## Transforming RC excavator truck, 1:28

**Who and why**
- Children from six years, and the adults who buy presents. They want one toy that drives, digs and stands up as a robot.
- Sold under our brand and made under contract: 100,000 a year.
- Middle of the toy shelf. Cost matters in every piece, but it must look like a detailed scale truck.

**What it does**
- A cab-over truck with an excavator on its back. One button turns it into a robot, and back, in under 4 s each way.
- The cab stays upright and becomes the chest. Arms spread and a head appears without help.
- Standing, at least 230 mm to the top of the head. It keeps its form with the power off.
- Drives and turns in both forms, at 0.5 m/s or more as a truck.
- The digger is posed by hand. It slews, holds 20 g in the bucket at full reach, and touches the floor beside the truck.

**Size and mass**
- About 290 mm long as a truck, at most 130 mm wide and 230 mm high, for the gift box.
- At most 800 g with its battery.

**Must fit**
- Our range's 2.4 GHz transmitter.
- Our range's battery: one protected 3.7 V, 500 mAh lithium-ion cell, 14.5 mm across and 52 mm long, on a two-pin lead. It is charged outside the toy.
- 20 minutes of driving per charge.

**Use and safety**
- Dry, hard indoor floors.
- A child will force the moving parts by hand; nothing may break.
- Closing parts must not hurt a finger.
- EN 71, EN IEC 62115 and ASTM F963. The battery opens only with a tool.

**Maker**
- A contract toy factory with its own toolroom, plastics moulding, metal pressing and casting, decorating, electronics and assembly lines, and the usual trade suppliers of motors, hardware, rubber, wire and packaging.

**Design reasoning**

## What the brief asks of the mechanism

Positions are in millimetres from the floor under the rear axle: X forward, Y left, Z up.

The head's top lies at Z 116 in the truck and can rise 27 mm out of the roof. To reach 230 mm, the cab itself must rise at least 87 mm, upright. I budget 620 g, but the groups add up to more: base 297, links and deck 95, cab 185, excavator 130, so 707 g. I size for that.

The load cases are:
- lifting the cab and digger from rest
- a child pushing the cab down or pulling it up
- driving with the weight high
- 20 g in the outstretched bucket

## Getting the cab up without tipping it

| Question | Option | Result |
|---|---|---|
| Raise the cab | One hinged deck | The cab turns with it and faces the ceiling |
| | Vertical slide | 87 mm of stroke plus 30 mm of guide is more than the 95 mm high cab, so it must telescope |
| | **Two parallel links** | Cab stays level and moves back toward the rear wheels |
| Steer | Steered front axle | Its linkage must cross the sliding arms |
| | **Two driven rear wheels** | Turns by speed difference; nothing crosses |
| Hold the pose | Spur gears, motor kept on | 0.55 A empties the cell in 55 minutes, and the cab drops at switch-off |
| | **Worm stage** | No current |
| Move arms and head | Motors of their own | At least two more, 16 g each, with leads into the cab |
| | **Cam and wedges** | Driven by the lift |

The links are 122 mm long and turn 75°. The cab rises 122 × sin 75° = 118 mm and moves back 90 mm. The upper link lies under the deck, so the excavator swings up behind the robot. The lower one becomes the legs.

## The lift and its clutch

The crank, rod and upper link form another parallelogram, so the crank turns through the same 75°. At the start the weight needs 0.185 × 9.81 × 0.122 + 0.225 × 9.81 × 0.085 = 0.41 N m, with the deck and digger taken at 85 mm from the pivot. Friction, springs and an outstretched arm bring this to an estimated 0.5 to 0.6 N m.

A 130-size motor gives 0.0012 N m. Through 1,521:1 at 35% efficiency that is 0.63 N m, at 7,800 / 1,521 = 5.1 rpm.

A toothed clutch in the crank's drum protects the gears. Its spring presses with 10.0 N/mm × 9.4 mm = 94 N on 45° flanks at a mean radius of 7.1 mm: 0.67 N m without friction. With friction I expect 0.9 N m, within 0.8 to 1.3.

The rod meets the crank at a flat angle in the truck, with a lever of only 13.5 mm. At 1.3 N m it carries 96 N. Its eyes, with 17 mm² of section, see under 6 MPa.

## Arms and head from one cam

A cam on the legs turns inside the cab and lifts a slider by 27 mm. The slider carries the head, which pushes the roof hatch open, and its wedges push each door 20 mm outward with its front wheel. Springs bring the doors and the head back, and the hatch falls shut by its own weight. Each door spring gives 0.040 N/mm × 21 to 41 mm, so 0.8 to 1.6 N, and that is all that closes a door on a finger.

## Standing on wheels that stay behind

The front wheels leave with the arms, so a swivel roller under a tongue of the base carries the front in both forms. The front tyres are set 0.8 mm off the floor, so that they do not scrub in turns. The middle axle floats 2.4 mm upward, so that a hump of up to 2.4 mm under it does not lift the driven wheels.

| Axis | Needs | Has |
|---|---|---|
| Each driven wheel, truck | 0.018 N m to spin the tyre (1.4 N load, friction 0.6) | 0.030 N m rated, 0.057 at the current limit |
| Lift | 0.5 to 0.6 N m | 0.63 N m rated |
| Boom, 20 g at full reach | 0.10 N m, estimated | 0.3 N m new, 0.13 aged, estimated |

Each driven wheel has its own motor and three spur stages, 31.5:1. The axle runs in two bores of the gearbox, about 24 mm apart; the outer one ends 0.3 mm from the wheel hub. Standing, the weight lies about 23 mm ahead of the rear axle and 108 mm up, so a hard start rocks the robot back. A skid under the tail catches it at 5°.

## A digger that stays where it is put

Slew, boom, stick and bucket turn on plain pivots with squeezed O-rings. The boom carries the most and has two larger rings, 12.5 × 2 mm, squeezed into 1.5 mm gaps. Boom, stick and bucket stop against the mouldings themselves; the slew has no stop.

## Materials and processes

At 100,000 a year, steel moulds pay for every plastic piece, and all colour but the rims' silver comes with the resin.

| Pieces | Material | Process | What it asks of the shape |
|---|---|---|---|
| Body, links, cab frames, digger | ABS | Injection moulding | Walls mostly 1.15 to 1.5 mm, with about 1° draft; leaning edges at large notches |
| Rims | ABS, sprayed silver | Injection moulding | Face open to the spray |
| Gears and their spacer, worm, crank, rod, slider, spring seat, arm carriers, swivel | Acetal | Injection moulding | Gates off running faces |
| Worm wheel, clutch plate, gearbox shells | PA6 | Injection moulding | Straight teeth; bores along the draw; the 24 mm edges of the lift motor's notch lean 3°, as at 0.6° the halves of the mould would scrape along them |
| Tyres | TPE | Injection moulding | Parted at the crown; shallow tread grooves |
| Mirrors | PVC | Injection moulding | Bends when knocked |
| Lamp lenses, beacons | PC | Injection moulding | Clear red |
| Axles, link pins | C10C steel, nickelled | Cropped or cold-headed | Knurl where pressed |
| Springs | Spring steel | Coiling | Closed ends |

Bought in: three motors, switches, speaker, LEDs, plugs, O-rings, 2 mm shafts, 54 tapping screws, and the battery door's screw, washer and insert. The receiver board is FR4, reflowed.

## Power and leads through two hinges

The board limits each motor to 0.91 A. With speaker, lamps and electronics the cell gives 3 × 0.91 + 0.27 = 3.0 A at most, which is also the rating of switch and plug; the limits must be set lower, to leave room for their tolerance. Speaker and lamp leads cross the ankle into the legs, and the lamp leads go on across the hip. They cross along the pins, so they mostly twist. Two limit switches at the ankle tell truck from robot.

## Order of assembly, and service

1. Close both gearboxes, and fit the speaker in the legs.
2. Fill the base, pin the legs to it, plug all leads into the board and close the rear body.
3. Build the cab frames with doors and springs, and close them round the slider on the legs.
4. Add shell and bumper, then the upper link, deck and digger.
5. Press on the rear and middle wheels and fit the cell.

The battery door hooks in at one end and has a captive M2.5 screw at the other. Reaching the board means taking off digger and deck, then pressing out the upper link's rear pin and the rod's upper one, and unscrewing the rear body: this toy is made for battery changes, not repair.

## Check against the brief

| Target | Verdict |
|---|---|
| About 290 mm long, 130 wide, 230 high | Met: 288 × 113 (over the mirrors) × 202 mm |
| 800 g | Met by estimate: 707 g, over my own 620 g budget |
| Change in under 4 s | 75° at 31°/s is 2.4 s; to be tested under load |
| Cab upright, arms and head by themselves | Met by the geometry on the way up; the springs' return against friction is to be tested |
| 230 mm to the head | Met: 261 mm; the folded digger stands higher behind it, at about 315 mm |
| Keeps its form unpowered | To be tested: the worm's 5.7° lead holds if friction stays above about 0.1; if it slips, it needs a flatter lead |
| Drives and turns in both forms | To be tested; standing, a wheel needs about 2.9 × 0.6 × 0.022 = 0.038 N m to spin, under the current limit's 0.057 |
| 0.5 m/s | 248 rpm on 44 mm tyres is 0.57 m/s; to be tested |
| 20 minutes | 500 mAh at 1.17 A is 26 minutes; to be tested |
| Bucket holds 20 g | To be tested with aged rings |
| Bucket touches the floor | Met: it can reach about 8 mm below it |
| Range's battery, tool to open | Met in size, 52 × 14.5 mm in a bay of 53 × 15.2 mm, and by the door's screw; the buyer must confirm its plug and that it gives 3.0 A |
| Range's transmitter, one button | To be tested; the buyer must give its radio protocol and name the button |
| Survives forcing | Not shown: to be tested once the lift's last pinion is stronger |
| Fingers, standards | Not yet met near the lift's hinges; the rest to be tested |
| Cost | Not costed; the maker must quote before release |

**Weak spots that stay open**
- The lift has only about 5% in hand at its worst load, and that load is an estimate: it must be measured, and the reduction raised if it is higher.
- If the clutch slips as late as 1.3 N m, the last pinion's teeth see 90 N. With a form factor of 0.25 that is 90 / (7.6 × 0.8 × 0.25) = 59 MPa, close to acetal's yield; the teeth must be wider, or the clutch's spread narrower.
- The lowering cab is driven. The clutch limits the force at the cab, but it is greater near the hinges: 20 mm from one, a late clutch and the weight press with (1.3 + 0.41) / 0.02 = 86 N. The model below still lacks guards to keep a child's fingers out of the closing gaps at both ends of the links, and room for them: the folded legs lie less than 1 mm above the feet. It can't be released until it has both.
- The 10 mm roller stalls at a mat's edge, so the instructions must ask for hard floors.
- The tongue gives an estimated 0.4 mm under the roller's 4 N, which lowers the front tyres by 0.4 × 175 / 130.5 = 0.54 mm of their 0.8; whether they stay clear of the floor is to be tested, and if not, the tongue needs deeper ribs.
- Several other moulds still shut on upright steps; the toolmaker should lean them.

design.py (build123d, millimetres) builds the pieces and their assembly, and ends with product, the parts list, where each made piece names the folder of its shop programs. Its other words: bodies: what moves as one, the first standing still; joins: how the copies of a body hold; joints: a tree, each at 0 in the pose drawn; stops: copies that meet at the end of a range; loops: pins that close a linkage; couples: gears, screws, belts and cables; followers: pushed along until they touch; rolls: how it runs on the floor; springs: their two ends; cables: drawn only; order: each copy with the way it comes from, and how far; show: about six seconds of the product at work; along: threaded on before the wire is fixed; digs: goes into the ground; yearly: how many are made in a year; spec: the ratings, loads, sizes and flows of such a product; drives: what moves each axis; tools: tool points with their payload. Part 1 of 4:

FILE: design.py
"""Transforming RC excavator truck, 1:28.

X points forward, Y left, Z up. Body mouldings are drawn about the truck's datum, the floor under the rear axle;
handed ones are drawn for the left side and mirrored. Wheels, gears, pins and bought parts stand on their own Z axis.
"""

import math
from functools import cache

from build123d import *


# ---------------------------------------------------------------- moulding
WALL, THIN_WALL, SKIN = 1.5, 1.3, 1.15  # walls that carry, inner walls, covers
RIB = 1.1
DRAFT = 1.0
BORE_DRAFT = 0.6
SHUT_DRAFT = 3.0  # edges of notches and steps, along which the halves of a mould shut on each other
CORNER_R, HOLLOW_R = 0.6, 0.8  # inside corners of the shells: half a wall, and more where a second blend runs over the first
PLAY = 0.2  # running fits, on the diameter
GRIP = 0.04  # press fits, on the diameter
SEAM = 0.3
GATE_ROOM = 0.6  # for what a gate leaves standing, beside a face that moves past it
SCREW_D, PILOT_D, CLEAR_D, HEAD_ROOM_D = 2.3, 1.8, 2.6, 5.0
BOSS_D, TOWER_D, PILOT_DEPTH = 4.4, 7.4, 7.5
PEG_D, PEG_HOLE_D, LED_HOLE_D, GLUE = 2.4, 2.5, 3.1, 0.2  # holes and seats leave room for the bond line
PIN_D, PIN_HEAD_D, PIN_HEAD_H = 3.0, 5.0, 1.2
SHAFT_D, SHAFT_SEAT_D = 2.0, 1.98
RING_BORE, RING_CORD, RING_GAP = 8.0, 1.5, 1.2  # dry friction rings of the digging arm, squeezed 20%
BOOM_RING_BORE, BOOM_RING_CORD, BOOM_RING_GAP, BOOM_RING_SEAT_D = 12.5, 2.0, 1.5, 13.0  # stretched 4% on their seats, squeezed 25% less what the cheeks give

# ---------------------------------------------------------------- wheels
AXLE_Z = 22.0
DRIVE_AXLE = (0.0, AXLE_Z)
# The driven wheels and the swivel roller carry the truck. The middle axle floats in its slots and the front tyres are just off the floor, so that neither unloads them
MID_AXLE, MID_FLOAT, FRONT_AXLE = (51.5, AXLE_Z), 2.4, (175.0, AXLE_Z + 0.8)
WHEEL_Y, WHEEL_W = 38.2, 16.0
TYRE_R, RIM_R, BARREL_R, TYRE_KEYS = 22.0, 15.0, 14.0, 5
HUB_END, HUB_BORE_END = -0.5, 10.3
RIM_HOLES, TREAD_BLOCKS = 10, 30
AXLE_END_Y = WHEEL_Y + HUB_BORE_END  # a wheel is pressed on to the floor of its bore
BEARING_Y = WHEEL_Y + HUB_END - 0.3

# ---------------------------------------------------------------- lift: two parallelograms
LINK_L, LIFT = 122.0, 75.0
DECK_PIVOT = (-26.0, 64.0)
HORN_PIVOT = (DECK_PIVOT[0] + LINK_L, DECK_PIVOT[1])
ANKLE = (79.0, 28.0)
HIP = (ANKLE[0] + LINK_L, ANKLE[1])
CRANK_AXIS, CRANK_R, CRANK_ANGLE = (18.0, 46.5), 30.0, 5.0
CRANK_Y, ROD_Y, ROD_T, EYE_R = 15.5, 19.4, 4.0, 3.8
CAM_R, CAM_ANGLE, CAM_NOSE_R = 23.0, -20.0, 2.5
LEG_Y, LEG_Z0, LEG_Z1, KNUCKLE_R = 26.0, 25.0, 35.0, 5.5
RAIL_Y0, RAIL_Y1, ROOF_LINK_Z = 31.0, 33.5, 70.7
SPEAKER_AT, SPEAKER_D, SPEAKER_H = (177.0, 0.0), 27.0, 5.0
LEG_SCREWS = [(x, y) for x in (112.0, 156.0) for y in (-16.0, 16.0)]

# ---------------------------------------------------------------- base
BELLY_Z, TRAY_Y, SPLIT_Z = 8.0, 37.6, 43.5
BODY_Y, SKIRT_Z, STEP_Z, BODY_TOP_Z, FENDER_Z = 49.0, 14.5, 45.0, 57.0, 61.0
TAIL_X, BOX_X, FENDER_X0, FENDER_X1, WING_X = -52.0, -33.7, 5.0, 74.0, 95.5
TAIL_Z = 34.6
TREAD_Y, TREAD_PEGS = 44.7, (18.0, 62.0)
TONGUE_Z, TONGUE_Y, TRAY_TAIL_Z = 15.0, 14.0, 33.5
AXLE_SLOTS = [(DRIVE_AXLE, 4.3), ((MID_AXLE[0], MID_AXLE[1] + 0.1), 1.6)]  # centre and radius
APRON_Z, LEDGE_Y = 42.3, (12.0, 22.0)  # the rear body's front wall, and the ledges on it
BODY_SCREWS = [(x, y) for x in (-17.0, 62.0) for y in (-32.4, 32.4)]
BOARD_SCREWS, BOARD_Z = [(-17.0, -20.5), (-17.0, 20.5)], 45.0
BOARD_X, BOARD_L, BOARD_W, BOARD_T, BOARD_HOLE_D = -17.0, 29.0, 54.0, 1.6, 2.7
SOCKET_X, SOCKET_PITCH, SOCKET_H, SIDE_SOCKET_AT, AERIAL_AT = 10.0, 2.0, 6.0, (9.0, 20.5), (-12.5, -3.7)  # on the board
CELL_SOCKET_Y, CELL_PITCH = 17.6, 2.5
SOCKET_Y = {"robot switch": -11.0, "truck switch": -3.8, "lamps": 3.4, "speaker": 10.6}
LIFT_SCREWS, LIFT_EAR_Z, LIFT_EAR_T = [(x, y) for y in (-32.4, 32.4) for x in (13.5, 45.0)], 32.5, 2.6
GUARD_Z, HOOD_X1 = 61.0, 32.0  # the hood over plugs and clutch
HEEL_X, HEEL_Y, HEEL_Z = -42.0, 5.0, 3.0  # the skid that catches the standing robot at 5 degrees
BAY_X0, BAY_X1, BAY_Y, BAY_Z = 18.5, 40.0, 26.5, 24.7
CELL_D, CELL_L, CELL_X = 14.5, 52.0, 26.2  # 14500 cell with its protection
BAY_DOOR_Y0, BAY_DOOR_Y1, BAY_HOOK_W, BAY_HOOK_L, BAY_HOOK_LEAD = -31.5, 34.0, 10.0, 2.0, 0.3
BAY_SCREW, BAY_SCREW_D, INSERT_D, INSERT_L, KEEPER_D, KEEPER_T = ((BAY_X0 + BAY_X1) / 2, 30.3), 2.5, 3.5, 4.0, 5.0, 0.5  # M2.5
BAY_PLUG_AT, BAY_PLUG_W, BAY_PLUG_L = (36.6, 16.0), 4.2, 6.0
POWER_SWITCH_AT, POWER_STROKE = (47.0, 16.0), 2.2
POWER_L, POWER_W, POWER_H, POWER_KNOB, POWER_PITCH, POWER_TAG_H = 12.7, 6.6, 6.4, 3.9, 4.7, 3.5  # 3 A slide switch
SWIVEL_AT, SWIVEL_TRAIL, ROLLER_R, ROLLER_W, SWIVEL_Z, SWIVEL_BUSH = (136.0, 0.0), 5.5, 5.0, 5.0, 14.0, 5.6
KNEE_REST, KNEE_Z = (139.0, 11.4), 19.6  # the legs' lower stop
FEET_SCREW = (108.0, 0.0)
KEEL_Y, KEEL_Z = 4.2, 19.5  # two ribs that carry the tongue, from the battery bay to the swivel's cup
LIMIT_Y, LIMIT_Z, LIMIT_PRESS = 16.2, 12.5, 1.4  # 0.6 past its click and 0.8 short of its end
LIMIT_L, LIMIT_W, LIMIT_H, PLUNGER_H, LIMIT_TAG = 13.3, 5.3, 6.5, 2.2, 5.1  # long-stroke micro switch
TAIL_R, TAIL_NOSE_R = 10.0, 2.0

# ---------------------------------------------------------------- gearing
FINE, COARSE, SHIFT, BACKLASH = 0.5, 0.8, 0.3, 0.1  # two modules; pinions are shifted out and wheels in; each tooth is thinned, in modules
MESH = 0.08  # the fine wheels stand this much closer, against the play of their bores
PINION_T, STEP_T, AXLE_T = 12, 36, 42
WORM_WHEEL_T, LIFT_T, LIFT_PINION_T, OUTPUT_T = 32, 44, 10, 36
WORM_PITCH_D, WORM_L, WORM_START = 5.0, 9.0, 3.0
MOTOR_D, MOTOR_FLATS, MOTOR_L, MOTOR_NOSE_D, MOTOR_TAG = 20.0, 15.0, 25.0, 6.0, 7.2  # 130-size can
DRIVE_MOTOR, DRIVE_MOTOR_Y, DRIVE_WALL_Y = (-35.5, 31.8), 16.2, 14.1
DRIVE_SCREWS = [(-11.0, 38.5), (12.3, 13.6)]
SPACER_T, AXLE_GEAR_Y, SECOND_GEAR_Y, FIRST_GEAR_Y, STEP_GEAR_L = 1.2, 0.8, 8.8, 12.5, 8.0
WORM_WHEEL_AT, WORM_Y, LIFT_MOTOR_Z, MOTOR_RIBS = (47.0, 61.8), -18.5, 53.0, (31.0, 48.0)
LIFT_CASE_Y, LIFT_SPLIT_Y, LIFT_CUP_Y = -27.5, 0.4, 14.0
LIFT_CASE_SCREWS = [(8.0, 61.6), (25.0, 29.2), (66.6, 69.4)]
WORM_WHEEL_Y, LIFT_STEP_Y, LIFT_GEAR_Y, LIFT_GEAR_L, OUTPUT_Y, OUTPUT_W, OUTPUT_WEB = -20.5, -16.0, -12.3, 12.0, -7.9, 8.0, 2.4
CLUTCH_TEETH, CLUTCH_R, CLUTCH_DOG_H, CLUTCH_T, CLUTCH_LUGS, CLUTCH_LUG_W = 10, 8.6, 1.2, 2.5, 6, 3.6
DRUM_D, DRUM_END_Y, DRUM_FLOOR_Y, POST_D = 21.0, -4.4, 16.2, 8.0

# ---------------------------------------------------------------- cab
CAB_ROWS = [(19.0, 235.0, 47.5), (45.0, 233.6, 47.4), (76.5, 230.6, 47.0), (99.0, 226.8, 44.2)]  # height, front, half width
ROOF_ROWS = [(99.0, 226.8, 44.2), (102.0, 225.8, 43.9), (105.0, 222.8, 43.2), (108.0, 217.6, 41.3), (110.3, 211.8, 38.0), (111.7, 207.5, 34.0)]
CAB_BACK_X, CAB_CORNER_R, CAB_BOW_R, CAB_BOW = 137.0, 14.5, 200.0, 6.0
BUMPER_Z, NOSE_Z, BELT_Z, VISOR_Z, DOOR_TOP_Z, PLATEAU_Z = 19.0, 45.0, 76.5, 99.0, 104.7, 114.0
SILL_Z, ARCH_Z, DOOR_X0, DOOR_X1 = 57.0, 59.2, 153.6, 212.6
GRILLE_Z, GRILLE_Y = 62.5, 31.0
GLASS_T, GLASS_SINK, DOOR_BACK_T = 1.05, 0.3, 1.05
SCREEN_PEGS = [(-20.0, 88.0), (20.0, 88.0)]
WINDOW_PEGS = [(176.0, 91.0), (196.0, 91.0)]
MIRROR_X, MIRROR_Z0, MIRROR_Z1 = 206.0, 71.0, 101.6
BEACON_AT, BEACON_D, BEACON_Z = (173.5, 27.0), 14.6, 122.8
LAMP_Z, LAMP_H, LAMP_Y, LAMP_X, LAMP_LED_Y, LAMP_LED_X, LAMP_PEG_Y = 28.0, 9.4, 33.0, 220.5, 40.5, 222.0, 35.5
HATCH_PIVOT, HATCH_X0, HATCH_X1, HATCH_KNUCKLE_Y, HATCH_GAP = (154.0, 120.9), 158.0, 203.0, 5.0, 0.8
FRAME_Y, FRAME_TOP_Z, FRAME_X1 = 30.0, 100.5, 228.0
FRAME_SCREWS = [(112.0, 64.0), (146.0, 90.0), (224.0, 61.0)]
SPIGOT_D, SPIGOT_PLAY, SPIGOT_ROOM = 5.0, 0.1, 0.6  # across the slot and along it
SHELL_SCREWS = [(142.0, 33.7), (205.5, 32.9)]
BUMPER_SCREW, BUMPER_EAR_X = (33.3, 38.5), 221.0
ARM_X, ARM_Z, ARM_SPAN, ARM_D, ARM_STROKE, ARM_RAIL_Y = 181.0, 68.0, 26.0, 7.6, 20.0, 4.0
ARM_NOSE_Y, ARM_NOSE_R, ARM_SEAT_Y, ARM_CUP_Y, ARM_WEB_Y, ARM_DWELL = 4.5, 2.0, 8.0, 41.0, 39.0, 2.0
PANEL_SCREWS, PANEL_LUG_Y, PANEL_LUG_T = [(157.6, 63.6), (157.6, 76.0), (205.5, 50.5)], 40.0, 2.9
GUIDE_X0, GUIDE_X1, SPINE_T, FOOT_X1 = 155.0, 207.0, 2.4, 227.0
WELL_SEATS, DOOR_SEAT = [(157.0, 42.0), (194.0, 27.0)], (190.0, 98.2)  # three posts that a shut door lies against
HEAD_SPRING_X, HEAD_SHELF_Z, FOOT_T = 217.0, 68.0, 3.0
BUMPER_PLUG_AT, BEACON_PLUG_AT, PLUG_L, PLUG_W, PLUG_T = (216.0, 30.0), (213.5, 77.0), 11.0, 4.4, 3.4  # in the right frame
HEAD_X, HEAD_Z0, HEAD_Z1, HEAD_SCREW_Z = 179.0, 90.0, 116.5, 106.0

# ---------------------------------------------------------------- deck and excavator
DECK_X0, DECK_X1, DECK_Y, DECK_Z0, DECK_Z1 = -35.0, 124.5, 40.8, 57.4, 72.2
DECK_SCREWS = [(x, y) for x in (-7.5, 84.0) for y in (-24.0, 24.0)]
PEDESTAL_X0, PEDESTAL_X1, PEDESTAL_Y, PEDESTAL_Z = -16.5, 106.0, 39.0, 80.3
SLEW_AT, SLEW_CAP_Z, TRUNNION_D = (37.0, 0.0), 86.5, 7.6
FLOOR_Z, HOUSING_Z, ENGINE_Z, HOOD_Z, CABIN_Z = 81.0, 85.0, 113.0, 119.3, 135.5
HOUSING_X0, HOUSING_X1, HOUSING_Y, CHEEK_Y0, CHEEK_Y1, SLOT_Z, CABIN_Y = -40.5, 94.0, 44.5, 16.0, 21.7, 99.0, 28.2
HOUSING_SCREWS, HOUSING_BOSS_Z = [(-28.0, -34.0), (-28.0, 34.0), (36.0, -32.0), (36.0, 32.0)], 99.5
STAIRS = [(46.0, 109.0), (55.6, 103.6), (65.3, 98.0), (75.0, 92.2)]  # the nose of each step
GRILLE_PEGS = [(-12.0, -20.0), (-12.0, 20.0)]
CABIN_PEGS = [(55.0, 35.5), (79.0, 35.5)]
BOOM_PIVOT, BOOM_BEND, STICK_PIVOT, BUCKET_PIVOT = (57.0, 112.0), (89.0, 173.5), (160.5, 184.0), (140.0, 128.7)
BOOM_RANGE, STICK_RANGE, BUCKET_RANGE = (-35.0, 34.0), (0.0, 100.0), (-8.0, 100.0)
BOOM_Y, BARREL_Y, BOOM_FOOT_R, STICK_Y, LUG_Y, BEAD_H = 10.8, 15.8, 12.3, 7.8, 5.6, 0.7
BOOM_SCREW, STICK_SCREW, BOOM_TOOTH = (66.0, 140.0), (183.0, 187.0), (-99.0, -85.0)
BUCKET_Y, BUCKET_TILT, BUCKET_TEETH, BUCKET_EYE_R, BUCKET_WALL = 27.0, 27.0, 5, 5.5, 1.3


# ================================================================ features
def spot(axis, u, v, w):
    """The point (u, v) of a sketch that lies across the axis at w."""
    return Vector({"x": (w, u, v), "y": (u, w, v), "z": (u, v, w)}[axis])


def polar(centre, r, angle):
    return (centre[0] + r * math.cos(math.radians(angle)), centre[1] + r * math.sin(math.radians(angle)))


def heading(a, b):
    return math.degrees(math.atan2(b[1] - a[1], b[0] - a[0]))


def swung(corners, centre, angle):
    return [(*polar(centre, math.dist(centre, c[:2]), heading(centre, c) + angle), *c[2:]) for c in corners]


def meeting(a, ra, b, rb):
    """The point ra from a and rb from b, to the left of the way from a to b."""
    d = math.dist(a, b)
    return polar(a, ra, heading(a, b) + math.degrees(math.acos((ra * ra + d * d - rb * rb) / (2 * ra * d))))


def rect(u0, u1, v0, v1, r=0):
    return [(u0, v0, r), (u1, v0, r), (u1, v1, r), (u0, v1, r)]


def around(at, du, dv, r=0):
    return rect(at[0] - du / 2, at[0] + du / 2, at[1] - dv / 2, at[1] + dv / 2, r)


def hexagon(at, across_flats, angle=0):
    return [polar(at, across_flats / math.sqrt(3), angle + 60 * k) for k in range(6)]


def strap(a, b, r):
    """A bar from a to b with round ends."""
    way, reach = heading(a, b), r * math.sqrt(2)
    return [(*polar(end, reach, way + turn), r) for end, turn in ((b, -45), (b, 45), (a, 135), (a, 225))]


def symmetric(half, across=1):
    """Half an outline, closed by its mirror image in the first or second coordinate."""
    return half + [tuple(-c if i == across else c for i, c in enumerate(p)) for p in half[::-1] if p[across]]


def outline(axis, corners, w, inset=0, least=0.5):
    """A closed sketch through corners (u, v) or (u, v, radius), moved in by inset."""
    points = [Vector(c[0], c[1]) for c in corners]
    turn = math.copysign(1, sum(a.cross(b).Z for a, b in zip(points, points[1:] + points[:1])))
    arcs = []
    for k, corner in enumerate(corners):
        a, b = (points[k] - points[k - 1]).normalized(), (points[(k + 1) % len(points)] - points[k]).normalized()
        bend = math.atan2(a.cross(b).Z, a.dot(b))
        tip = points[k] + Vector(-a.Y - b.Y, a.X + b.X) * (turn * inset / (1 + a.dot(b)))
        r = max(corner[2] - inset * math.copysign(1, bend * turn), least) if corner[2:] and corner[2] else 0
        reach = r * math.tan(abs(bend) / 2)
        middle = tip + (b - a).normalized() * (r / math.cos(bend / 2) - r) if r else tip
        arcs.append([spot(axis, p.X, p.Y, w) for p in (tip - a * reach, middle, tip + b * reach)])
    edges = []
    for arc, following in zip(arcs, arcs[1:] + arcs[:1]):
        if arc[0] != arc[2]:
            edges.append(Edge.make_three_point_arc(*arc))
        if arc[2] != following[0]:
            edges.append(Edge.make_line(arc[2], following[0]))
    return Wire(edges)


def prism(axis, corners, a, b, draft=DRAFT, inset=0, edge=0):
    """The sketch extruded from a, where it has its size, to b, narrowing by the draft; edge rounds the rim at b."""
    way = spot(axis, 0, 0, b - a).normalized()
    solid = Solid.extrude(Face(outline(axis, corners, a, inset, 0.3 + abs(b - a) * math.tan(math.radians(draft)))), way * abs(b - a))
    if draft:
        sides = [f for f in solid.faces() if abs(f.normal_at().dot(way)) < 0.5]
        solid = solid.draft(sides, Plane(spot(axis, 0, 0, a), z_dir=way), draft)
    if edge:
        solid = solid.fillet(edge, solid.faces().sort_by(Axis((0, 0, 0), way))[-1].edges())
    return solid


def slab(profile, y0, y1, base, inset=0, draft=DRAFT):
    """A side profile from y0 to y1, whose flanks lean in above the height base."""
    solid = prism("y", profile, y0 + inset, y1 - inset, 0, inset)
    return solid.draft(solid.faces().filter_by(Plane.XZ), Plane.XY.offset(base), draft)


def peg(axis, at, d, a, b, draft=BORE_DRAFT):
    """A round boss or core pin from a, where it is d across, to b."""
    plane, length = Plane(spot(axis, *at, a), z_dir=spot(axis, 0, 0, b - a)), abs(b - a)
    if not draft:
        return Solid.make_cylinder(d / 2, length, plane)
    return Solid.make_cone(d / 2, d / 2 - length * math.tan(math.radians(draft)), length, plane)


def turned(axis, at, profile):
    """A profile of (radius, place on the axis[, corner radius]) revolved about the axis through at."""
    face = Face(outline("y", profile, 0))
    return Plane(spot(axis, *at, 0), z_dir=spot(axis, 0, 0, 1)).location * Solid.revolve(face, 360, Axis.Z)


def socket(axis, at, d, a, b, lead=0.3, draft=0):
    """A seat from its mouth at a to b, where it is d across, with a lead-in."""
    way, mouth = math.copysign(1, b - a), d / 2 + abs(b - a) * math.tan(math.radians(draft))
    return turned(axis, at, [(0, a), (mouth + lead, a), (mouth, a + way * lead), (d / 2, b), (0, b)])


def stud(axis, at, a, b, d=PEG_D):
    """A peg from its root at a to its chamfered tip at b."""
    way = math.copysign(1, b - a)
    return turned(axis, at, [(0, a), (d / 2, a), (d / 2, b - way * 0.3), (d / 2 - 0.3, b), (0, b)])


def pilot(axis, at, mouth, way, depth=PILOT_DEPTH):
    """The cored hole of a tapping screw."""
    end, r = mouth + way * depth, PILOT_D / 2 + 0.04
    return turned(axis, at, [(0, mouth), (SCREW_D / 2, mouth), (r, mouth + way * 0.3), (r - depth / 100, end), (0, end)])


def tower(axis, at, root, tip):
    return peg(axis, at, TOWER_D + 0.02 * abs(tip - root), root, tip)


def counterbore(axis, at, outside, tip):
    """The well for a screw's head and driver inside a tower, with the hole through its floor."""
    floor = tip - math.copysign(WALL, tip - outside)
    mouth = HEAD_ROOM_D / 2 + 0.01 * abs(floor - outside)
    return turned(axis, at, [(0, outside), (mouth, outside), (HEAD_ROOM_D / 2 - 0.05, floor), (CLEAR_D / 2, floor), (CLEAR_D / 2, tip), (0, tip)])


def open_slot(axis, at, way, a, b):
    """A screw's slot, which widens toward its open end."""
    r = CLEAR_D / 2
    return prism(axis, swung([(at[0] + u, at[1] + v, c) for u, v, c in symmetric([(-r, r, r - 0.05), (12, r + 0.2, 0)])], at, heading((0, 0), way)), a, b, 0)


def coring(axis, at, outside, tip):
    """The core that hollows a tall screw boss from behind, and its pilot."""
    way = math.copysign(1, outside - tip)
    return [peg(axis, at, HEAD_ROOM_D, outside, tip + way * (PILOT_DEPTH + WALL)), pilot(axis, at, tip, way)]


def taper(length, draft=BORE_DRAFT):
    """What a face leans in over a length."""
    return abs(length) * math.tan(math.radians(draft))


def spokes(at, reach, root, tip):
    """Ribs that spread the load of a hub."""
    return [prism("z", swung(around(at, 2 * reach, WALL), at, angle), root, tip, BORE_DRAFT) for angle in (0, 60, 120)]


def both(*solids):
    """On the left and on the right."""
    return [side for solid in solids for side in (solid, solid.mirror(Plane.XZ))]


def join(*solids):
    add(list(solids))


def cut(*solids):
    add(list(solids), mode=Mode.SUBTRACT)


def keep(solid):
    add(solid, mode=Mode.INTERSECT)


def round_corners(builder, reach=0.1, **zone):
    """Rounds the inside corners of over 50 degrees in a zone: x, y and z are each a range."""
    ranges = [(spot(axis, 0, 0, 1), *(at if isinstance(at, tuple) else (at - reach, at + reach))) for axis, at in zone.items()]
    sides = {}
    for face in builder.faces():
        for edge in face.edges():
            if all(low < way.dot(edge @ t) < high for way, low, high in ranges for t in (0, 0.5, 1)):
                sides.setdefault(edge, []).append(face.normal_at(edge @ 0.5))
    fillet([edge for edge, (first, *second) in sides.items() if second and first.cross(second[0]).dot(edge % 0.5) < 0 and first.get_angle(second[0]) > 50], CORNER_R)


def rounded(room):
    """A hollow whose edges are all rounded."""
    return room.fillet(HOLLOW_R, room.edges())


def right_hand(left):
    with BuildPart() as part:
        add(left.mirror(Plane.XZ))
    return part.part


# ================================================================ worked-out places
CRANK_PIN, ROD_PIN = polar(CRANK_AXIS, CRANK_R, CRANK_ANGLE), polar(DECK_PIVOT, CRANK_R, CRANK_ANGLE)
CAM_NOSE = polar(HIP, CAM_R, CAM_ANGLE)
FOOT_Z = CAM_NOSE[1] + CAM_NOSE_R
HEAD_STROKE = polar(HIP, CAM_R, CAM_ANGLE + LIFT)[1] - CAM_NOSE[1]
BOOM_RING_Y = CHEEK_Y0 + taper(BOOM_PIVOT[1] - SLOT_Z)
SIDES = (-1, 1)  # right, left: the order of all pairs of copies
ARM_RODS = [(ARM_X - ARM_SPAN / 2, ARM_Z), (ARM_X + ARM_SPAN / 2, ARM_Z)]
CLUTCH_Y = OUTPUT_Y + OUTPUT_WEB + CLUTCH_DOG_H
MID_AXLE_TOP = MID_AXLE[1] + MID_FLOAT + PIN_D / 2

PRESSED_Z = LIMIT_Z + LIMIT_H + PLUNGER_H - LIMIT_PRESS
TAIL_ANGLE = 180 + math.degrees(math.asin((ANKLE[1] - PRESSED_Z - TAIL_NOSE_R) / TAIL_R)) - LIFT
TRUCK_SWITCH, ROBOT_SWITCH = (ANKLE[0] + 12, LIMIT_Y), (polar(ANKLE, TAIL_R, TAIL_ANGLE + LIFT)[0], LIMIT_Y)

SPRINGS = {  # wire, outside diameter, active coils, free and fitted length
    "Clutch spring": (1.6, 12.6, 5, 27.4, DRUM_FLOOR_Y - CLUTCH_Y - CLUTCH_T),
    "Door spring": (0.32, 5.0, 26, 54.0, ARM_CUP_Y - ARM_SEAT_Y),
    "Head spring": (0.3, 5.0, 24, 62.0, HEAD_SHELF_Z - FOOT_Z - FOOT_T),
}


def centres(pinion, wheel):
    return FINE * (pinion + wheel) / 2 - MESH


SECOND_SHAFT = polar(DRIVE_AXLE, centres(PINION_T, AXLE_T), 170)
FIRST_SHAFT = meeting(DRIVE_MOTOR, centres(PINION_T, STEP_T), SECOND_SHAFT, centres(PINION_T, STEP_T))
LIFT_GEAR_AT = polar(CRANK_AXIS, COARSE * (LIFT_PINION_T + OUTPUT_T) / 2, -17)
LIFT_STEP_AT = meeting(LIFT_GEAR_AT, centres(PINION_T, LIFT_T), WORM_WHEEL_AT, centres(LIFT_PINION_T, STEP_T))
LIFT_MOTOR_X = WORM_WHEEL_AT[0] + (FINE * WORM_WHEEL_T + WORM_PITCH_D) / 2
DRIVE_RATIO = (STEP_T / PINION_T) ** 2 * AXLE_T / PINION_T  # 31.5
LIFT_RATIO = WORM_WHEEL_T * STEP_T / LIFT_PINION_T * LIFT_T / PINION_T * OUTPUT_T / LIFT_PINION_T  # 1521


# ================================================================ wheels
def tyre_key():
    return prism("z", rect(BARREL_R - 0.8, RIM_R - 0.3, -0.8, 0.8), WHEEL_W - 1.8, WHEEL_W - 3.6, 3)


def make_tyre():
    w, r = WHEEL_W, TYRE_R
    bore = BARREL_R - 0.3  # stretched over the rim's barrel
    ring = lambda z: [(r - 0.05, z - 0.5), (r - 0.3, z), (r - 0.05, z + 0.5)]
    with BuildPart() as tyre:
        with BuildSketch(Plane.XZ):
            add(Face(outline("z", [
                (bore - 0.24, 0.4), (bore + 1, 0.4), (bore + 1.3, w - 2.8), (r - 1.7, w - 2, 1.2), (r - 1.5, 0.3), (r - 0.25, 0.3, 1.2),
                *ring(w / 2 - 2.4), (r, w / 2 - 1), (r, w / 2 + 1), *ring(w / 2 + 2.4), (r - 0.25, w - 0.3, 2.4), (r - 3, w - 0.15), (r - 3.3, w - 0.45), (r - 3.6, w - 0.1), (RIM_R + 1.8, w, 3),
                (RIM_R + 0.1, w - 0.6), (RIM_R + 0.1, w - 1.8), (bore, w - 1.8)], 0)))
        revolve(axis=Axis.Z)
        with PolarLocations(0, TREAD_BLOCKS):
            cut(*[prism("z", rect(r - 0.5, r + 1, -0.4, 0.4), a, b) for a, b in ((0, 4.5), (w, w - 4.5))])
        with PolarLocations(0, TYRE_KEYS):
            cut(tyre_key())
    return tyre.part


def make_rim():
    top = WHEEL_W - 0.6
    with BuildPart() as rim:
        with BuildSketch(Plane.XZ):
            add(Face(outline("z", [
                (0, top - 0.5), (2.2, top - 0.5, 2), (2.9, top - 3), (4.2, top - 3, 1.5), (5.9, top - 1.1), (8.7, top - 1.1, 0.6), (9.3, top - 2.6), (12.8, top - 2.2, 0.8),
                (13.5, top), (RIM_R, top, 0.6), (RIM_R, top - 1.2), (BARREL_R, top - 1.2), (BARREL_R - 0.23, 1), (BARREL_R - 0.45, 0.4), (BARREL_R - 1.2, 0.4), (BARREL_R - 1.35, top - 3.6),
                (8.2, top - 3.9), (7.6, top - 2.4), (6.5, top - 2.4), (4.8, top - 4.3), (3, top - 4.3), (2.85, HUB_END), (0, HUB_END)], 0)))
        revolve(axis=Axis.Z)
        with PolarLocations(0, RIM_HOLES, 90):
            cut(peg("z", (11.1, 0), 3.1, top, top - 4.2))
        with PolarLocations(7.3, RIM_HOLES, 90 + 180 / RIM_HOLES):
            add(peg("z", (0, 0), 1.5, top - 1.3, top - 0.3, 12))
        with PolarLocations(0, TYRE_KEYS):
            add(tyre_key())
        cut(socket("z", (0, 0), PIN_D - GRIP, HUB_END, HUB_BORE_END))
    return rim.part


# ================================================================ base
def rear_profile():
    return [(TAIL_X - 0.3, 5), (TAIL_X + 0.3, STEP_Z), (-25, STEP_Z + 0.6, 30), (-11, 48.9, 40), (FENDER_X0 - 0.2, 49.2), (FENDER_X0 + 0.1, FENDER_Z), (FENDER_X1 - 0.3, FENDER_Z),
            (FENDER_X1 + 0.2, 41, 3), (92, 28.5, 2), (WING_X - 0.2, 28.5), (WING_X + 0.2, 5)]


def wheel_arches():
    return [(-27, 0), (-27, 20.5), (-25.2, 47, 23), (74, 47, 23), (75.8, SKIRT_Z), (75.8, 0)]


def under_tail():
    return [(-80, TAIL_Z), (TAIL_X + 1.8, TAIL_Z), (-45.4, 20.5, 1), (-20, 20.5), (-20, 0), (-80, 0)]


def between_wings():
    """The opening that the base tray passes through, seen from the front."""
    y = TRAY_Y + 0.7
    return symmetric([(y + taper(APRON_Z, SHUT_DRAFT), 0), (y, APRON_Z)], 0)


def ledge(profile):
    """A side profile, as wide as the ledge that the left leg stands against."""
    return slab(profile, *LEDGE_Y, BODY_TOP_Z, draft=SHUT_DRAFT)


def axle_slot(at, r):
    """A slot with a round bottom, which opens upward."""
    (x, z), top = at, SPLIT_Z + 6
    half = r * math.tan(math.radians(45 - SHUT_DRAFT / 2))
    mouth = half + taper(top - z + r, SHUT_DRAFT)
    return [(x - half, z - r, r - 0.05), (x + half, z - r, r - 0.05), (x + mouth, top), (x - mouth, top)]


def make_rear_body():
    box_y, gutter_y = TRAY_Y + 0.3, DECK_Y + 0.5
    box = [(BOX_X - 0.2, SPLIT_Z - 6), (BOX_X + 0.1, BODY_TOP_Z, 3), (FENDER_X1 - 0.3, BODY_TOP_Z), (FENDER_X1 + 0.1, SPLIT_Z - 6)]
    gutter = symmetric([(gutter_y, BODY_TOP_Z), (gutter_y + 0.2, FENDER_Z + 2)], 0)
    hood = rect(-14, HOOD_X1, LIFT_CASE_Y - 2.6, 28, 3)
    rail = prism("z", rect(0, 80, BODY_Y - 1.1, 60), FENDER_Z + 1, BODY_TOP_Z + 0.2)
    with BuildPart() as body:
        add(slab(rear_profile(), -BODY_Y, BODY_Y, SKIRT_Z))
        # the bead round the wheel arches, and the step that sets off the rail along the top of each fender
        join(slab(rear_profile(), -BODY_Y - 0.5, BODY_Y + 0.5, SKIRT_Z) & prism("y", wheel_arches(), -60, 60, 0, -1.7))
        cut(*both(rail), prism("x", gutter, 0, 80, 0), prism("z", rect(FENDER_X1 - 3, 110, 1 - box_y, box_y - 1), 70, 0, BORE_DRAFT))
        join(slab(box, -box_y, box_y, SPLIT_Z), prism("z", hood, BODY_TOP_Z - 0.5, GUARD_Z, 3, edge=1.2))
        # the hollows: under the step, in each fender, the box between the wheel wells, and the hood
        step = rounded(slab(rear_profile(), -BODY_Y, BODY_Y, SKIRT_Z, SKIN))
        fender = (step & prism("z", rect(-60, 110, box_y + 0.1, 60), SPLIT_Z, 70, BORE_DRAFT)) - prism("x", gutter, -1, 80, 0, -SKIN) - rail.moved(Pos(0, -SKIN, -SKIN))
        cut(*both(fender), step & prism("z", rect(-60, FENDER_X1 - SKIN, -60, 60), 0, SPLIT_Z, 0), rounded(slab(box, -box_y, box_y, SPLIT_Z, SKIN)),
            *both(step & prism("z", rect(60, 110, box_y - 2, 60), 0, SPLIT_Z, 0)), prism("z", hood, BODY_TOP_Z - 2, GUARD_Z - SKIN, 3, SKIN - 0.1, CORNER_R))
        cut(prism("y", wheel_arches(), -60, 60, 0) - prism("z", rect(-60, 110, -box_y - 0.1, box_y + 0.1), SPLIT_Z, 60, -BORE_DRAFT), prism("z", rect(-60, 110, -60, 60), 0, SKIRT_Z, 0),
            prism("y", under_tail(), -60, 60, 0), prism("x", between_wings(), 70, 110, 0), prism("x", symmetric([(box_y + 1.3, 0), (box_y + 0.4, SPLIT_Z)], 0), 60, FENDER_X1 - SKIN, 0))
        round_corners(body, z=FENDER_Z - SKIN)
        round_corners(body, z=BODY_TOP_Z - SKIN)
        for side in (1, -1):
            round_corners(body, 0.4, x=(BOX_X - 1, FENDER_X0 + 0.1), y=side * (box_y - 0.3))
        # tread ribs and rim of the step, and seats of the fender treads
        join(*[prism("z", rect(x, x + 1.2, -46, 46), STEP_Z - 0.3, STEP_Z + 1, 8) for x in (-48.5, -45.5, -42.5, -39.5, -36.5)],
             *both(*[prism("z", rect(x, x + 1.2, box_y + 1, 46), STEP_Z, STEP_Z + 1.4, 8) for x in (-33.5, -30.5, -27.5, -24.5)]),
             prism("z", [(TAIL_X + 0.5, -48.2), (-23, -48.2), (-23, -46.9), (TAIL_X + 1.8, -46.9), (TAIL_X + 1.8, 46.9), (-23, 46.9), (-23, 48.2), (TAIL_X + 0.5, 48.2)], STEP_Z - 0.3, STEP_Z + 1.2, 5))
        cut(*both(prism("z", rect(7.8, 72.2, DECK_Y, TREAD_Y + 2.6), FENDER_Z, FENDER_Z - 0.3), prism("z", rect(36, 41, TREAD_Y, 50), FENDER_Z, FENDER_Z - 0.3, 30),
                  *[peg("z", (x, TREAD_Y), PEG_HOLE_D, FENDER_Z, FENDER_Z - 3, 0) for x in TREAD_PEGS]))
        # Only the closed gearbox and, through a slot, crank and rod come out of the top
        y0, y1 = CRANK_Y - 0.6, ROD_Y + ROD_T + 0.6
        slot = [(6.5, y0, 1), (40, y0), (41, y0 - 1.9), (52.6, y0 - 1.9, 1), (52.6, y1 + 1.1, 1), (41, y1 + 1.1), (40, y1), (-0.6, y1, 1), (-0.6, ROD_Y - 0.3, 1), (6.5, ROD_Y - 0.3)]
        cut(*[prism("z", window, GUARD_Z + 1, BODY_TOP_Z - 3, BORE_DRAFT) for window in (rect(4.5, 70, LIFT_CASE_Y - 0.7, LIFT_SPLIT_Y + 3.9, 1), slot)])
        # lugs of the deck's pivot with a rib under each, the fingers over the axles, screw bosses
        x, z = DECK_PIVOT
        fingers = [prism("z", around((at[0], box_y - 0.75), 20, 1.4), SPLIT_Z + 0.5, end, BORE_DRAFT) & prism("y", axle_slot(at, r), 30, 40, 0, PLAY / 2)
                   for (at, r), end in zip(AXLE_SLOTS, (AXLE_Z + 4.4, MID_AXLE_TOP))]
        lug = [(x - 5.5, BODY_TOP_Z - 0.5), (x - 4.2, z + 4.2, 4), (x + 4.2, z + 4.2, 4), (x + 5.5, BODY_TOP_Z - 0.5)]
        join(*both(slab(lug, RAIL_Y0 - 3.5, RAIL_Y0 - 0.3, BODY_TOP_Z), prism("z", rect(BOX_X + 0.8, BODY_SCREWS[0][0] - 1, RAIL_Y0, RAIL_Y0 + RIB), BODY_TOP_Z - 1.1, 51.5, BORE_DRAFT),
                   *fingers, *[prism("z", around((at[0], box_y - 1.2), 2 * r + 2.6, 1), BODY_TOP_Z - 1, SPLIT_Z, BORE_DRAFT) for at, r in AXLE_SLOTS],
                   prism("z", rect(MID_AXLE[0] - 0.9, MID_AXLE[0] + 0.9, box_y - 6.5, box_y - 0.5), BODY_TOP_Z - 1, MID_AXLE_TOP, BORE_DRAFT)),
             *[peg("z", at, BOSS_D + 0.3, BODY_TOP_Z - 1, SPLIT_Z) for at in BODY_SCREWS],
             *[prism("z", around((at[0], at[1] * 1.09), RIB, 3.8), BODY_TOP_Z - 1, SPLIT_Z + 1, BORE_DRAFT) for at in BODY_SCREWS])
        round_corners(body, z=BODY_TOP_Z)
        cut(peg("y", DECK_PIVOT, PIN_D + PLAY, -40, 40, 0), *[pilot("z", at, SPLIT_Z, 1, 9) for at in BODY_SCREWS])
        # the ledges that the legs stand against
        calf = lambda z: (ANKLE[0] + ((z - ANKLE[1]) * math.cos(math.radians(LIFT)) - LEG_Z1 + ANKLE[1]) / math.sin(math.radians(LIFT)), z)
        low, high = calf(BODY_TOP_Z - WALL), calf(BODY_TOP_Z)
        join(*both(ledge([(FENDER_X1 - 0.6, APRON_Z), (FENDER_X1 + 0.2, APRON_Z), (FENDER_X1 + 0.4, low[1], CORNER_R), low, high, (FENDER_X1 - 0.6, high[1])])))
    return body.part


def make_fender_tread():
    middle = sum(TREAD_PEGS) / 2
    with BuildPart() as tread:
        add(prism("z", around((0, 0), 64, 4.9), 0, 1))
        with GridLocations(3, 1, 21, 1):
            add(prism("z", around((0, 0), 1.4, 4.2), 0.9, 1.7, 10))
        join(prism("z", around((0, 0), 5, 4.4, 1), 0.9, 2.4, 10), *[stud("z", (x - middle, 0), 0, -2.6) for x in TREAD_PEGS])
    return tread.part


def tray_skin(inset=0):
    """The outside of the base tray, or with an inset the room in it."""
    top = SPLIT_Z + 2 * inset
    bottom = BELLY_Z + (WALL - inset if inset else 0)
    belly = [(-50.4, 34), (-45.3, 20.6), (-37, 20.6), (-16 - (bottom - BELLY_Z) * 21 / (20.6 - BELLY_Z), bottom), (160, bottom), (160, 60), (-50.5, 60)]
    heel = [(HEEL_X - 0.6, 23), (HEEL_X, HEEL_Z - 0.3, 3), (-14, BELLY_Z + 0.6), (-14, 23)]
    nose = SWIVEL_AT[0] + TONGUE_Y
    plan = symmetric([(-55, TRAY_Y), (97, TRAY_Y, 6), (100, TONGUE_Y, 4), (nose, TONGUE_Y, TONGUE_Y - 0.5)])
    rear = [(-55, 20.6), (-25.1, 20.6), (-22.2, top), (-55, top)]
    with BuildPart() as skin:
        add(prism("z", plan, SPLIT_Z, 0, DRAFT, inset))
        add(prism("y", rear, -50, 50, 0, inset) & prism("z", rect(-60, 0, -46.9, 46.9), SPLIT_Z, 0, DRAFT, inset))
        keep(prism("y", belly, -50, 50, 0, inset))
        add(slab(heel, -HEEL_Y, HEEL_Y, 23, inset, -2))
    return skin.part


def tray_notches():
    """What is taken out of the tray's rim, seen from the side: at the tail, over the tongue, and for both axles."""
    x, top = FENDER_X1 - 2.1, SPLIT_Z + 6
    return [[(-80, TRAY_TAIL_Z), (-25.1, TRAY_TAIL_Z), (-23, top), (-80, top)],
            [(x - taper(top - SPLIT_Z, SHUT_DRAFT), top), (x + taper(SPLIT_Z - TONGUE_Z, SHUT_DRAFT), TONGUE_Z), (180, TONGUE_Z), (180, top)], *[axle_slot(*slot) for slot in AXLE_SLOTS]]


def bay_door_outline():
    return rect(BAY_X0 - 1, BAY_X1 + 1, BAY_DOOR_Y0, BAY_DOOR_Y1, 2)


def ankle_socket():
    """The hole through which the ankle pin goes in, from outside."""
    return socket("y", ANKLE, PIN_D + 0.1, -RAIL_Y1 - 0.1, -LEG_Y, 0.5)


def make_base_tray():
    floor = BELLY_Z + WALL
    x, z = ANKLE
    lug = [(x - 7, floor - 0.5), (x - 4.6, z + 4.6, 4.3), (x + 4.6, z + 4.6, 4.3), (x + 6, floor - 0.5)]
    bay = rect(BAY_X0, BAY_X1, -BAY_Y, BAY_Y, 1)
    bay_rim = bay_door_outline()
    hook = rect(BAY_SCREW[0] - BAY_HOOK_W / 2 - 0.3, BAY_SCREW[0] + BAY_HOOK_W / 2 + 0.3, BAY_DOOR_Y0 - 2, -BAY_Y - 1.6)
    limits = [around(at, LIMIT_W + GLUE, LIMIT_L + GLUE) for at in (TRUCK_SWITCH, ROBOT_SWITCH)]
    keel = [(BAY_X1, floor - 0.5), (BAY_X1, KEEL_Z), (x - 7, KEEL_Z, 6), (x + 6, TONGUE_Z, 6), (SWIVEL_AT[0] - 11, TONGUE_Z), (SWIVEL_AT[0] - 11, floor - 0.5)]
    with BuildPart() as tray:
        add(tray_skin())
        cut(tray_skin(SKIN))
        cut(*[prism("y", notch, -50, 50, 0) for notch in tray_notches()])
        round_corners(tray, x=(TAIL_X, -25.5), z=(21, SPLIT_Z + 1))
        for side in (1, -1):
            round_corners(tray, 0.5, x=(TAIL_X, -20), y=side * TRAY_Y)
        round_corners(tray, z=(floor - 0.1, 22))
        # battery bay with the rebate of its door, and the cup of the swivel wheel
        join(prism("z", bay, floor, BAY_Z + SKIN, DRAFT, -SKIN), prism("z", bay_rim, floor - 0.5, floor + WALL, DRAFT, -1.2),
             peg("z", BAY_SCREW, 2 * INSERT_D + 0.2, floor, floor + 9),
             peg("z", SWIVEL_AT, 25.6, floor - 0.5, SWIVEL_Z + WALL), peg("z", SWIVEL_AT, 6.2, SWIVEL_Z, SWIVEL_Z + SWIVEL_BUSH), *both(peg("z", KNEE_REST, 3, SWIVEL_Z + 0.6, KNEE_Z)))
        # ankle lugs, towers, and the seats of switches and motors
        towers = [(at, SPLIT_Z) for at in BODY_SCREWS] + [(at, BOARD_Z - 2) for at in BOARD_SCREWS] + [(at, LIFT_EAR_Z) for at in LIFT_SCREWS]
        join(*both(slab(lug, LEG_Y + 0.1, RAIL_Y1 + taper(z - floor), floor, draft=BORE_DRAFT)), *[tower("z", at, BELLY_Z, top) & tray_skin() for at, top in towers],
             *[prism("z", around((u, math.copysign(35.7, v)), 5.4, 3), BELLY_Z, top, BORE_DRAFT) & tray_skin() for (u, v), top in towers if abs(v) > 30],
             peg("z", FEET_SCREW, BOSS_D + 0.3, floor - 0.5, TONGUE_Z),
             *[prism("z", around(at, LIMIT_W + 2.6, LIMIT_L + 2.6), floor - 0.5, LIMIT_Z + 2.5) for at in (TRUCK_SWITCH, ROBOT_SWITCH)],
             prism("z", around(POWER_SWITCH_AT, POWER_W + 2.6, POWER_L + 2.6), floor - 0.5, floor + 3),
             *both(prism("z", around((DRIVE_MOTOR[0], DRIVE_MOTOR_Y + MOTOR_L + 3.7), 4, 3), 18, TRAY_TAIL_Z, BORE_DRAFT) & tray_skin()))
        round_corners(tray, x=(x - 13, FEET_SCREW[0] + 3), z=floor)
        # The keels pass under the middle axle and the feet.
        join(*both(slab(keel, KEEL_Y - RIB / 2, KEEL_Y + RIB / 2, floor, draft=BORE_DRAFT)))
        round_corners(tray, x=(BAY_X1, SWIVEL_AT[0]), y=(-KEEL_Y - RIB, KEEL_Y + RIB), z=floor)
        cut(prism("z", bay, floor, BAY_Z, edge=CORNER_R), prism("z", bay_rim, BELLY_Z, floor), prism("z", hook, floor, floor + 3, 0),
            peg("z", BAY_SCREW, KEEPER_D + 0.5, floor, floor + KEEPER_T + 0.1), socket("z", BAY_SCREW, INSERT_D, floor + KEEPER_T + 0.1, floor + INSERT_L + 1), peg("z", BAY_SCREW, BAY_SCREW_D + 0.4, floor, floor + 7.6),
            prism("z", around(BAY_PLUG_AT, BAY_PLUG_W + GLUE, BAY_PLUG_L + GLUE), BAY_Z - 1, BAY_Z + 3, 0),
            peg("z", SWIVEL_AT, 22.8, BELLY_Z, SWIVEL_Z), peg("z", SWIVEL_AT, PIN_D + PLAY, SWIVEL_Z, SWIVEL_Z + SWIVEL_BUSH, 0),
            peg("y", ANKLE, PIN_D - GRIP, LEG_Y, 35, 0), ankle_socket(), *both(prism("z", rect(x - 4.4, x + 4, LEG_Y + 1.6, RAIL_Y1 - 1.3, 1), BELLY_Z, z - 4, BORE_DRAFT)),
            *[counterbore("z", at, BELLY_Z, SPLIT_Z) for at in BODY_SCREWS], *[hole for at, top in towers[4:] for hole in coring("z", at, BELLY_Z, top)],
            pilot("z", FEET_SCREW, TONGUE_Z, -1, 6.05), *[prism("z", seat, LIMIT_Z, LIMIT_Z + 5, 0) for seat in limits],
            *[prism("z", around(at, 2.4, LIMIT_L + 4), LIMIT_Z + 3, floor, BORE_DRAFT) for at in (TRUCK_SWITCH, ROBOT_SWITCH)],
            prism("z", around(POWER_SWITCH_AT, POWER_W + GLUE, POWER_L + GLUE), floor, floor + 4, 0),
            prism("z", around(POWER_SWITCH_AT, POWER_KNOB + 0.6, POWER_KNOB + POWER_STROKE + 0.6), BELLY_Z, floor + 1, 0))
        round_corners(tray, x=(FEET_SCREW[0], 160), z=SWIVEL_Z)
        round_corners(tray, y=(-4, 4), z=SWIVEL_Z + WALL)
    return tray.part


def make_battery_door():
    """It hooks over the floor at one end, and has a captive screw at the other."""
    x, inner = BAY_SCREW[0], BELLY_Z + WALL
    hook = [(BAY_DOOR_Y0 + 2.2, inner - 0.5), (BAY_DOOR_Y0 + 1.7, inner + 1.5), (BAY_DOOR_Y0 - BAY_HOOK_L + 0.1, inner + 1.5), (BAY_DOOR_Y0 - BAY_HOOK_L, inner + BAY_HOOK_LEAD), (BAY_DOOR_Y0 - BAY_HOOK_L + 2 * BAY_HOOK_LEAD, inner),
            (BAY_DOOR_Y0 + 0.5, inner), (BAY_DOOR_Y0 + 0.5, inner - 0.5)]
    with BuildPart() as door:
        add(prism("z", bay_door_outline(), inner, BELLY_Z, DRAFT, PLAY))
        join(prism("z", around((CELL_X + CELL_D / 2 + 0.1, -6), RIB, 24), BELLY_Z + 1, BELLY_Z + 6, BORE_DRAFT), prism("x", hook, x - BAY_HOOK_W / 2, x + BAY_HOOK_W / 2, 0))
        cut(peg("z", BAY_SCREW, BAY_SCREW_D + 0.3, BELLY_Z, inner, 0))
    return door.part

def make_feet():
    foot = [(85.5, 7, 1), (122, 8, 3), (122, 22, 5), (110, 25.6, 6), (85.5, 25.6, 1)]
    instep = [(80, 10), (80, 22), (97, 22), (101, 19.3), (114, 19.3), (124, 17.6), (124, 10)]
    with BuildPart() as feet:
        add(prism("z", symmetric([(86.5, 12), (121, 12, 2)]), TONGUE_Z, TONGUE_Z + WALL))
        join(*both(prism("z", foot, TONGUE_Z, 23, 3) & prism("y", instep, 0, 30, 0)))
        cut(*both(prism("z", foot, TONGUE_Z, 23, 3, 1.2) & prism("y", instep, 0, 30, 0, 1.2)), peg("z", FEET_SCREW, CLEAR_D, TONGUE_Z, 18, 0),
            prism("z", around((TRUCK_SWITCH[0] + 1, LIMIT_Y), 7.5, 5, 1), 23, 18))
    return feet.part


def make_swivel_fork():
    cheek = [(-SWIVEL_TRAIL - 2.6, ROLLER_R - 2.4, 2.2), (-SWIVEL_TRAIL + 1.8, ROLLER_R - 2.4, 2.2), (5, 11), (-SWIVEL_TRAIL - 3, 11)]
    with BuildPart() as fork:
        add(prism("z", rect(-SWIVEL_TRAIL - 3, 5, -4.8, 4.8), 10.6, 12.2))
        join(*both(slab(cheek, ROLLER_W / 2 + PLAY, 4.8, 10.6, draft=-DRAFT)), peg("z", (0, 0), 6.4, 12, SWIVEL_Z), peg("z", (0.6, 0), 5.4, 11, 9.3))
        cut(socket("z", (0, 0), PIN_D - GRIP, SWIVEL_Z, 8), peg("y", (-SWIVEL_TRAIL, ROLLER_R), SHAFT_SEAT_D, -6, 6, 0), peg("y", (-SWIVEL_TRAIL, ROLLER_R), 2 * ROLLER_R + 0.8, -2.6, 2.6, 0))
    return fork.part


def make_swivel_roller():
    """Only its hubs touch the fork, and the gate lies on the face behind one."""
    w = ROLLER_W / 2
    side = [(ROLLER_R, 0), (ROLLER_R - 0.1, w - GATE_ROOM, 0.8), (2.3, w - GATE_ROOM), (1.9, w), (SHAFT_D / 2 + 0.1, w)]
    with BuildPart() as roller:
        add(turned("z", (0, 0), symmetric(side)))
    return roller.part


# ================================================================ gearing
def toothed(teeth, module, shift):
    """The outline of a 20 degree involute gear, with a tooth on +X. The coarse teeth carry most, and have fully rounded roots."""
    pressure = math.radians(20)
    pitch = module * teeth / 2
    base, tip, root = pitch * math.cos(pressure), pitch + module * (1 + shift), pitch - module * (1.25 - shift)
    involute = lambda angle: math.tan(angle) - angle
    half = lambda r: math.degrees((math.pi / 2 + 2 * shift * math.tan(pressure) - BACKLASH) / teeth + involute(pressure) - involute(math.acos(base / max(r, base))))
    start, step, edges = max(base, root), 360 / teeth, []
    for k in range(teeth):
        rise, fall = ([polar((0, 0), r, k * step + side * half(r)) for r in (root, start, (start + tip) / 2, tip)] for side in (-1, 1))
        edges += [Edge.make_three_point_arc(*rise[1:]), Edge.make_line(rise[3], fall[3]), Edge.make_three_point_arc(*fall[:0:-1])]
        if module == COARSE:
            edges.append(Edge.make_three_point_arc(fall[1], polar((0, 0), root, (k + 0.5) * step), polar((0, 0), start, (k + 1) * step - half(start))))
            continue
        edges.append(Edge.make_line(fall[0], polar((0, 0), root, (k + 1) * step - half(root))))
        if start > root:
            edges += [Edge.make_line(*rise[:2]), Edge.make_line(*fall[:2])]
    return Face(Wire(edges))


def groove(r0, r1, a, b):
    """An annular recess that thins a wheel to its web."""
    return turned("z", (0, 0), [(r0, a), (r1, a), (r1 - 0.15, b), (r0 + 0.15, b)])


def make_motor_pinion():
    with BuildPart() as pinion:
        extrude(toothed(PINION_T, FINE, SHIFT), 4, dir=(0, 0, 1))
        cut(socket("z", (0, 0), SHAFT_SEAT_D, 4, 0))
    return pinion.part


def make_step_gear():
    with BuildPart() as gear:
        extrude(toothed(STEP_T, FINE, -SHIFT), 3, dir=(0, 0, 1))
        extrude(toothed(PINION_T, FINE, SHIFT), STEP_GEAR_L, dir=(0, 0, 1))
        cut(groove(2.6, 6.8, 0, 1.2), socket("z", (0, 0), SHAFT_D + 0.15, 0, STEP_GEAR_L))
    return gear.part


def make_axle_gear():
    with BuildPart() as gear:
        extrude(toothed(AXLE_T, FINE, -SHIFT), 4, dir=(0, 0, 1))
        add(peg("z", (0, 0), 6.2, 0, 12.5))
        cut(groove(3, 8.3, 0, 2.2), socket("z", (0, 0), PIN_D + 0.1, 12.5, 8.5, draft=BORE_DRAFT), peg("z", (0, 0), PIN_D - GRIP, 8.5, 0, 0))
    return gear.part


def make_gear_spacer():
    """A plate on both shafts between the right and the left train; the axle gears thrust against its end."""
    half = SPACER_T / 2
    with BuildPart() as spacer:
        join(prism("y", strap(FIRST_SHAFT, SECOND_SHAFT, 3.4), -half, half, 0), prism("y", strap(SECOND_SHAFT, DRIVE_AXLE, 4), -half, half, 0),
             *both(peg("y", FIRST_SHAFT, 4.3, 0, FIRST_GEAR_Y - STEP_GEAR_L - PLAY)))
        cut(*[peg("y", at, SHAFT_D + PLAY, -5, 5, 0) for at in (FIRST_SHAFT, SECOND_SHAFT)])
    return spacer.part


def make_worm():
    lead, r = math.pi * FINE, WORM_PITCH_D / 2
    slope, half = math.tan(math.radians(20)), lead / 4 + 0.04
    gap = [(r - 1.25 * FINE, half - 1.25 * FINE * slope), (r + 1.2 * FINE, half + 1.2 * FINE * slope)]
    section = Face(outline("y", symmetric(gap), 0))
    turn = Solid.sweep(section, Wire([Edge.make_helix(lead, lead, r)]), is_frenet=True)
    with BuildPart() as worm:
        add(Solid.make_cylinder(r + FINE, WORM_L).rotate(Axis.Z, 90))
        for k in range(-1, round(WORM_L / lead) + 1):
            cut(Pos(0, 0, k * lead) * turn)
        add(peg("z", (0, 0), WORM_PITCH_D + 1.3, 0, 1, 0))
        cut(socket("z", (0, 0), SHAFT_SEAT_D, 0, WORM_L, 0.2))
    return worm.part


def make_worm_wheel():
    """Its teeth are straight, so that it draws from a two-plate mould; their backlash takes the worm's lead angle."""
    with BuildPart() as gear:
        extrude(toothed(WORM_WHEEL_T, FINE, 0), 3.8, dir=(0, 0, 1))
        extrude(toothed(LIFT_PINION_T, FINE, SHIFT), 8, dir=(0, 0, 1))
        cut(groove(2.3, 6, 0, 2), socket("z", (0, 0), SHAFT_D + 0.15, 0, 8))
    return gear.part


def make_lift_gear():
    with BuildPart() as gear:
        extrude(toothed(LIFT_T, FINE, -SHIFT), 4, dir=(0, 0, 1))
        extrude(toothed(LIFT_PINION_T, COARSE, SHIFT), LIFT_GEAR_L, dir=(0, 0, 1))
        cut(groove(3.2, 8.7, 0, 1.8), socket("z", (0, 0), SHAFT_D + 0.15, 0, LIFT_GEAR_L))
    return gear.part


def clutch_dog(r0, r1, z, depth):
    """A radial ridge of the slip clutch on the face at z; its flanks lean 45 degrees, so that it rides up under an overload."""
    half = CLUTCH_DOG_H + 0.3
    return prism("x", symmetric([(half + 0.1, z - 0.1), (half - depth, z + depth)], 0), r0, r1, 0)


def make_output_gear():
    """A cup, with the dogs of the clutch on its floor; its rim closes round the end of the crank's drum."""
    with BuildPart() as gear:
        extrude(toothed(OUTPUT_T, COARSE, -SHIFT), OUTPUT_W, dir=(0, 0, 1))
        add(stud("z", (0, 0), 1, -3.6, 9))
        cut(peg("z", (0, 0), DRUM_D + 0.6, OUTPUT_W, OUTPUT_WEB), socket("z", (0, 0), PIN_D + 0.15, -3.6, OUTPUT_WEB))
        round_corners(gear, z=OUTPUT_WEB)
        with PolarLocations(0, CLUTCH_TEETH):
            add(clutch_dog(5.6, CLUTCH_R, OUTPUT_WEB, CLUTCH_DOG_H))
    return gear.part


def make_clutch_plate():
    """Its lugs slide in the drum's slots, further out than the dogs, so that their friction cannot lock it."""
    top = CLUTCH_DOG_H + CLUTCH_T
    with BuildPart() as plate:
        add(peg("z", (0, 0), 2 * CLUTCH_R, top, 0.15))
        with PolarLocations(0, CLUTCH_TEETH):
            cut(clutch_dog(5.4, CLUTCH_R + 1, 0, CLUTCH_DOG_H + 0.15))
        with PolarLocations(0, CLUTCH_LUGS):
            add(prism("z", rect(CLUTCH_R - 1, DRUM_D / 2 - 0.15, -CLUTCH_LUG_W / 2, CLUTCH_LUG_W / 2), top, CLUTCH_DOG_H + 0.3))
        cut(socket("z", (0, 0), POST_D + 0.4, top, 0, draft=BORE_DRAFT))
    return plate.part
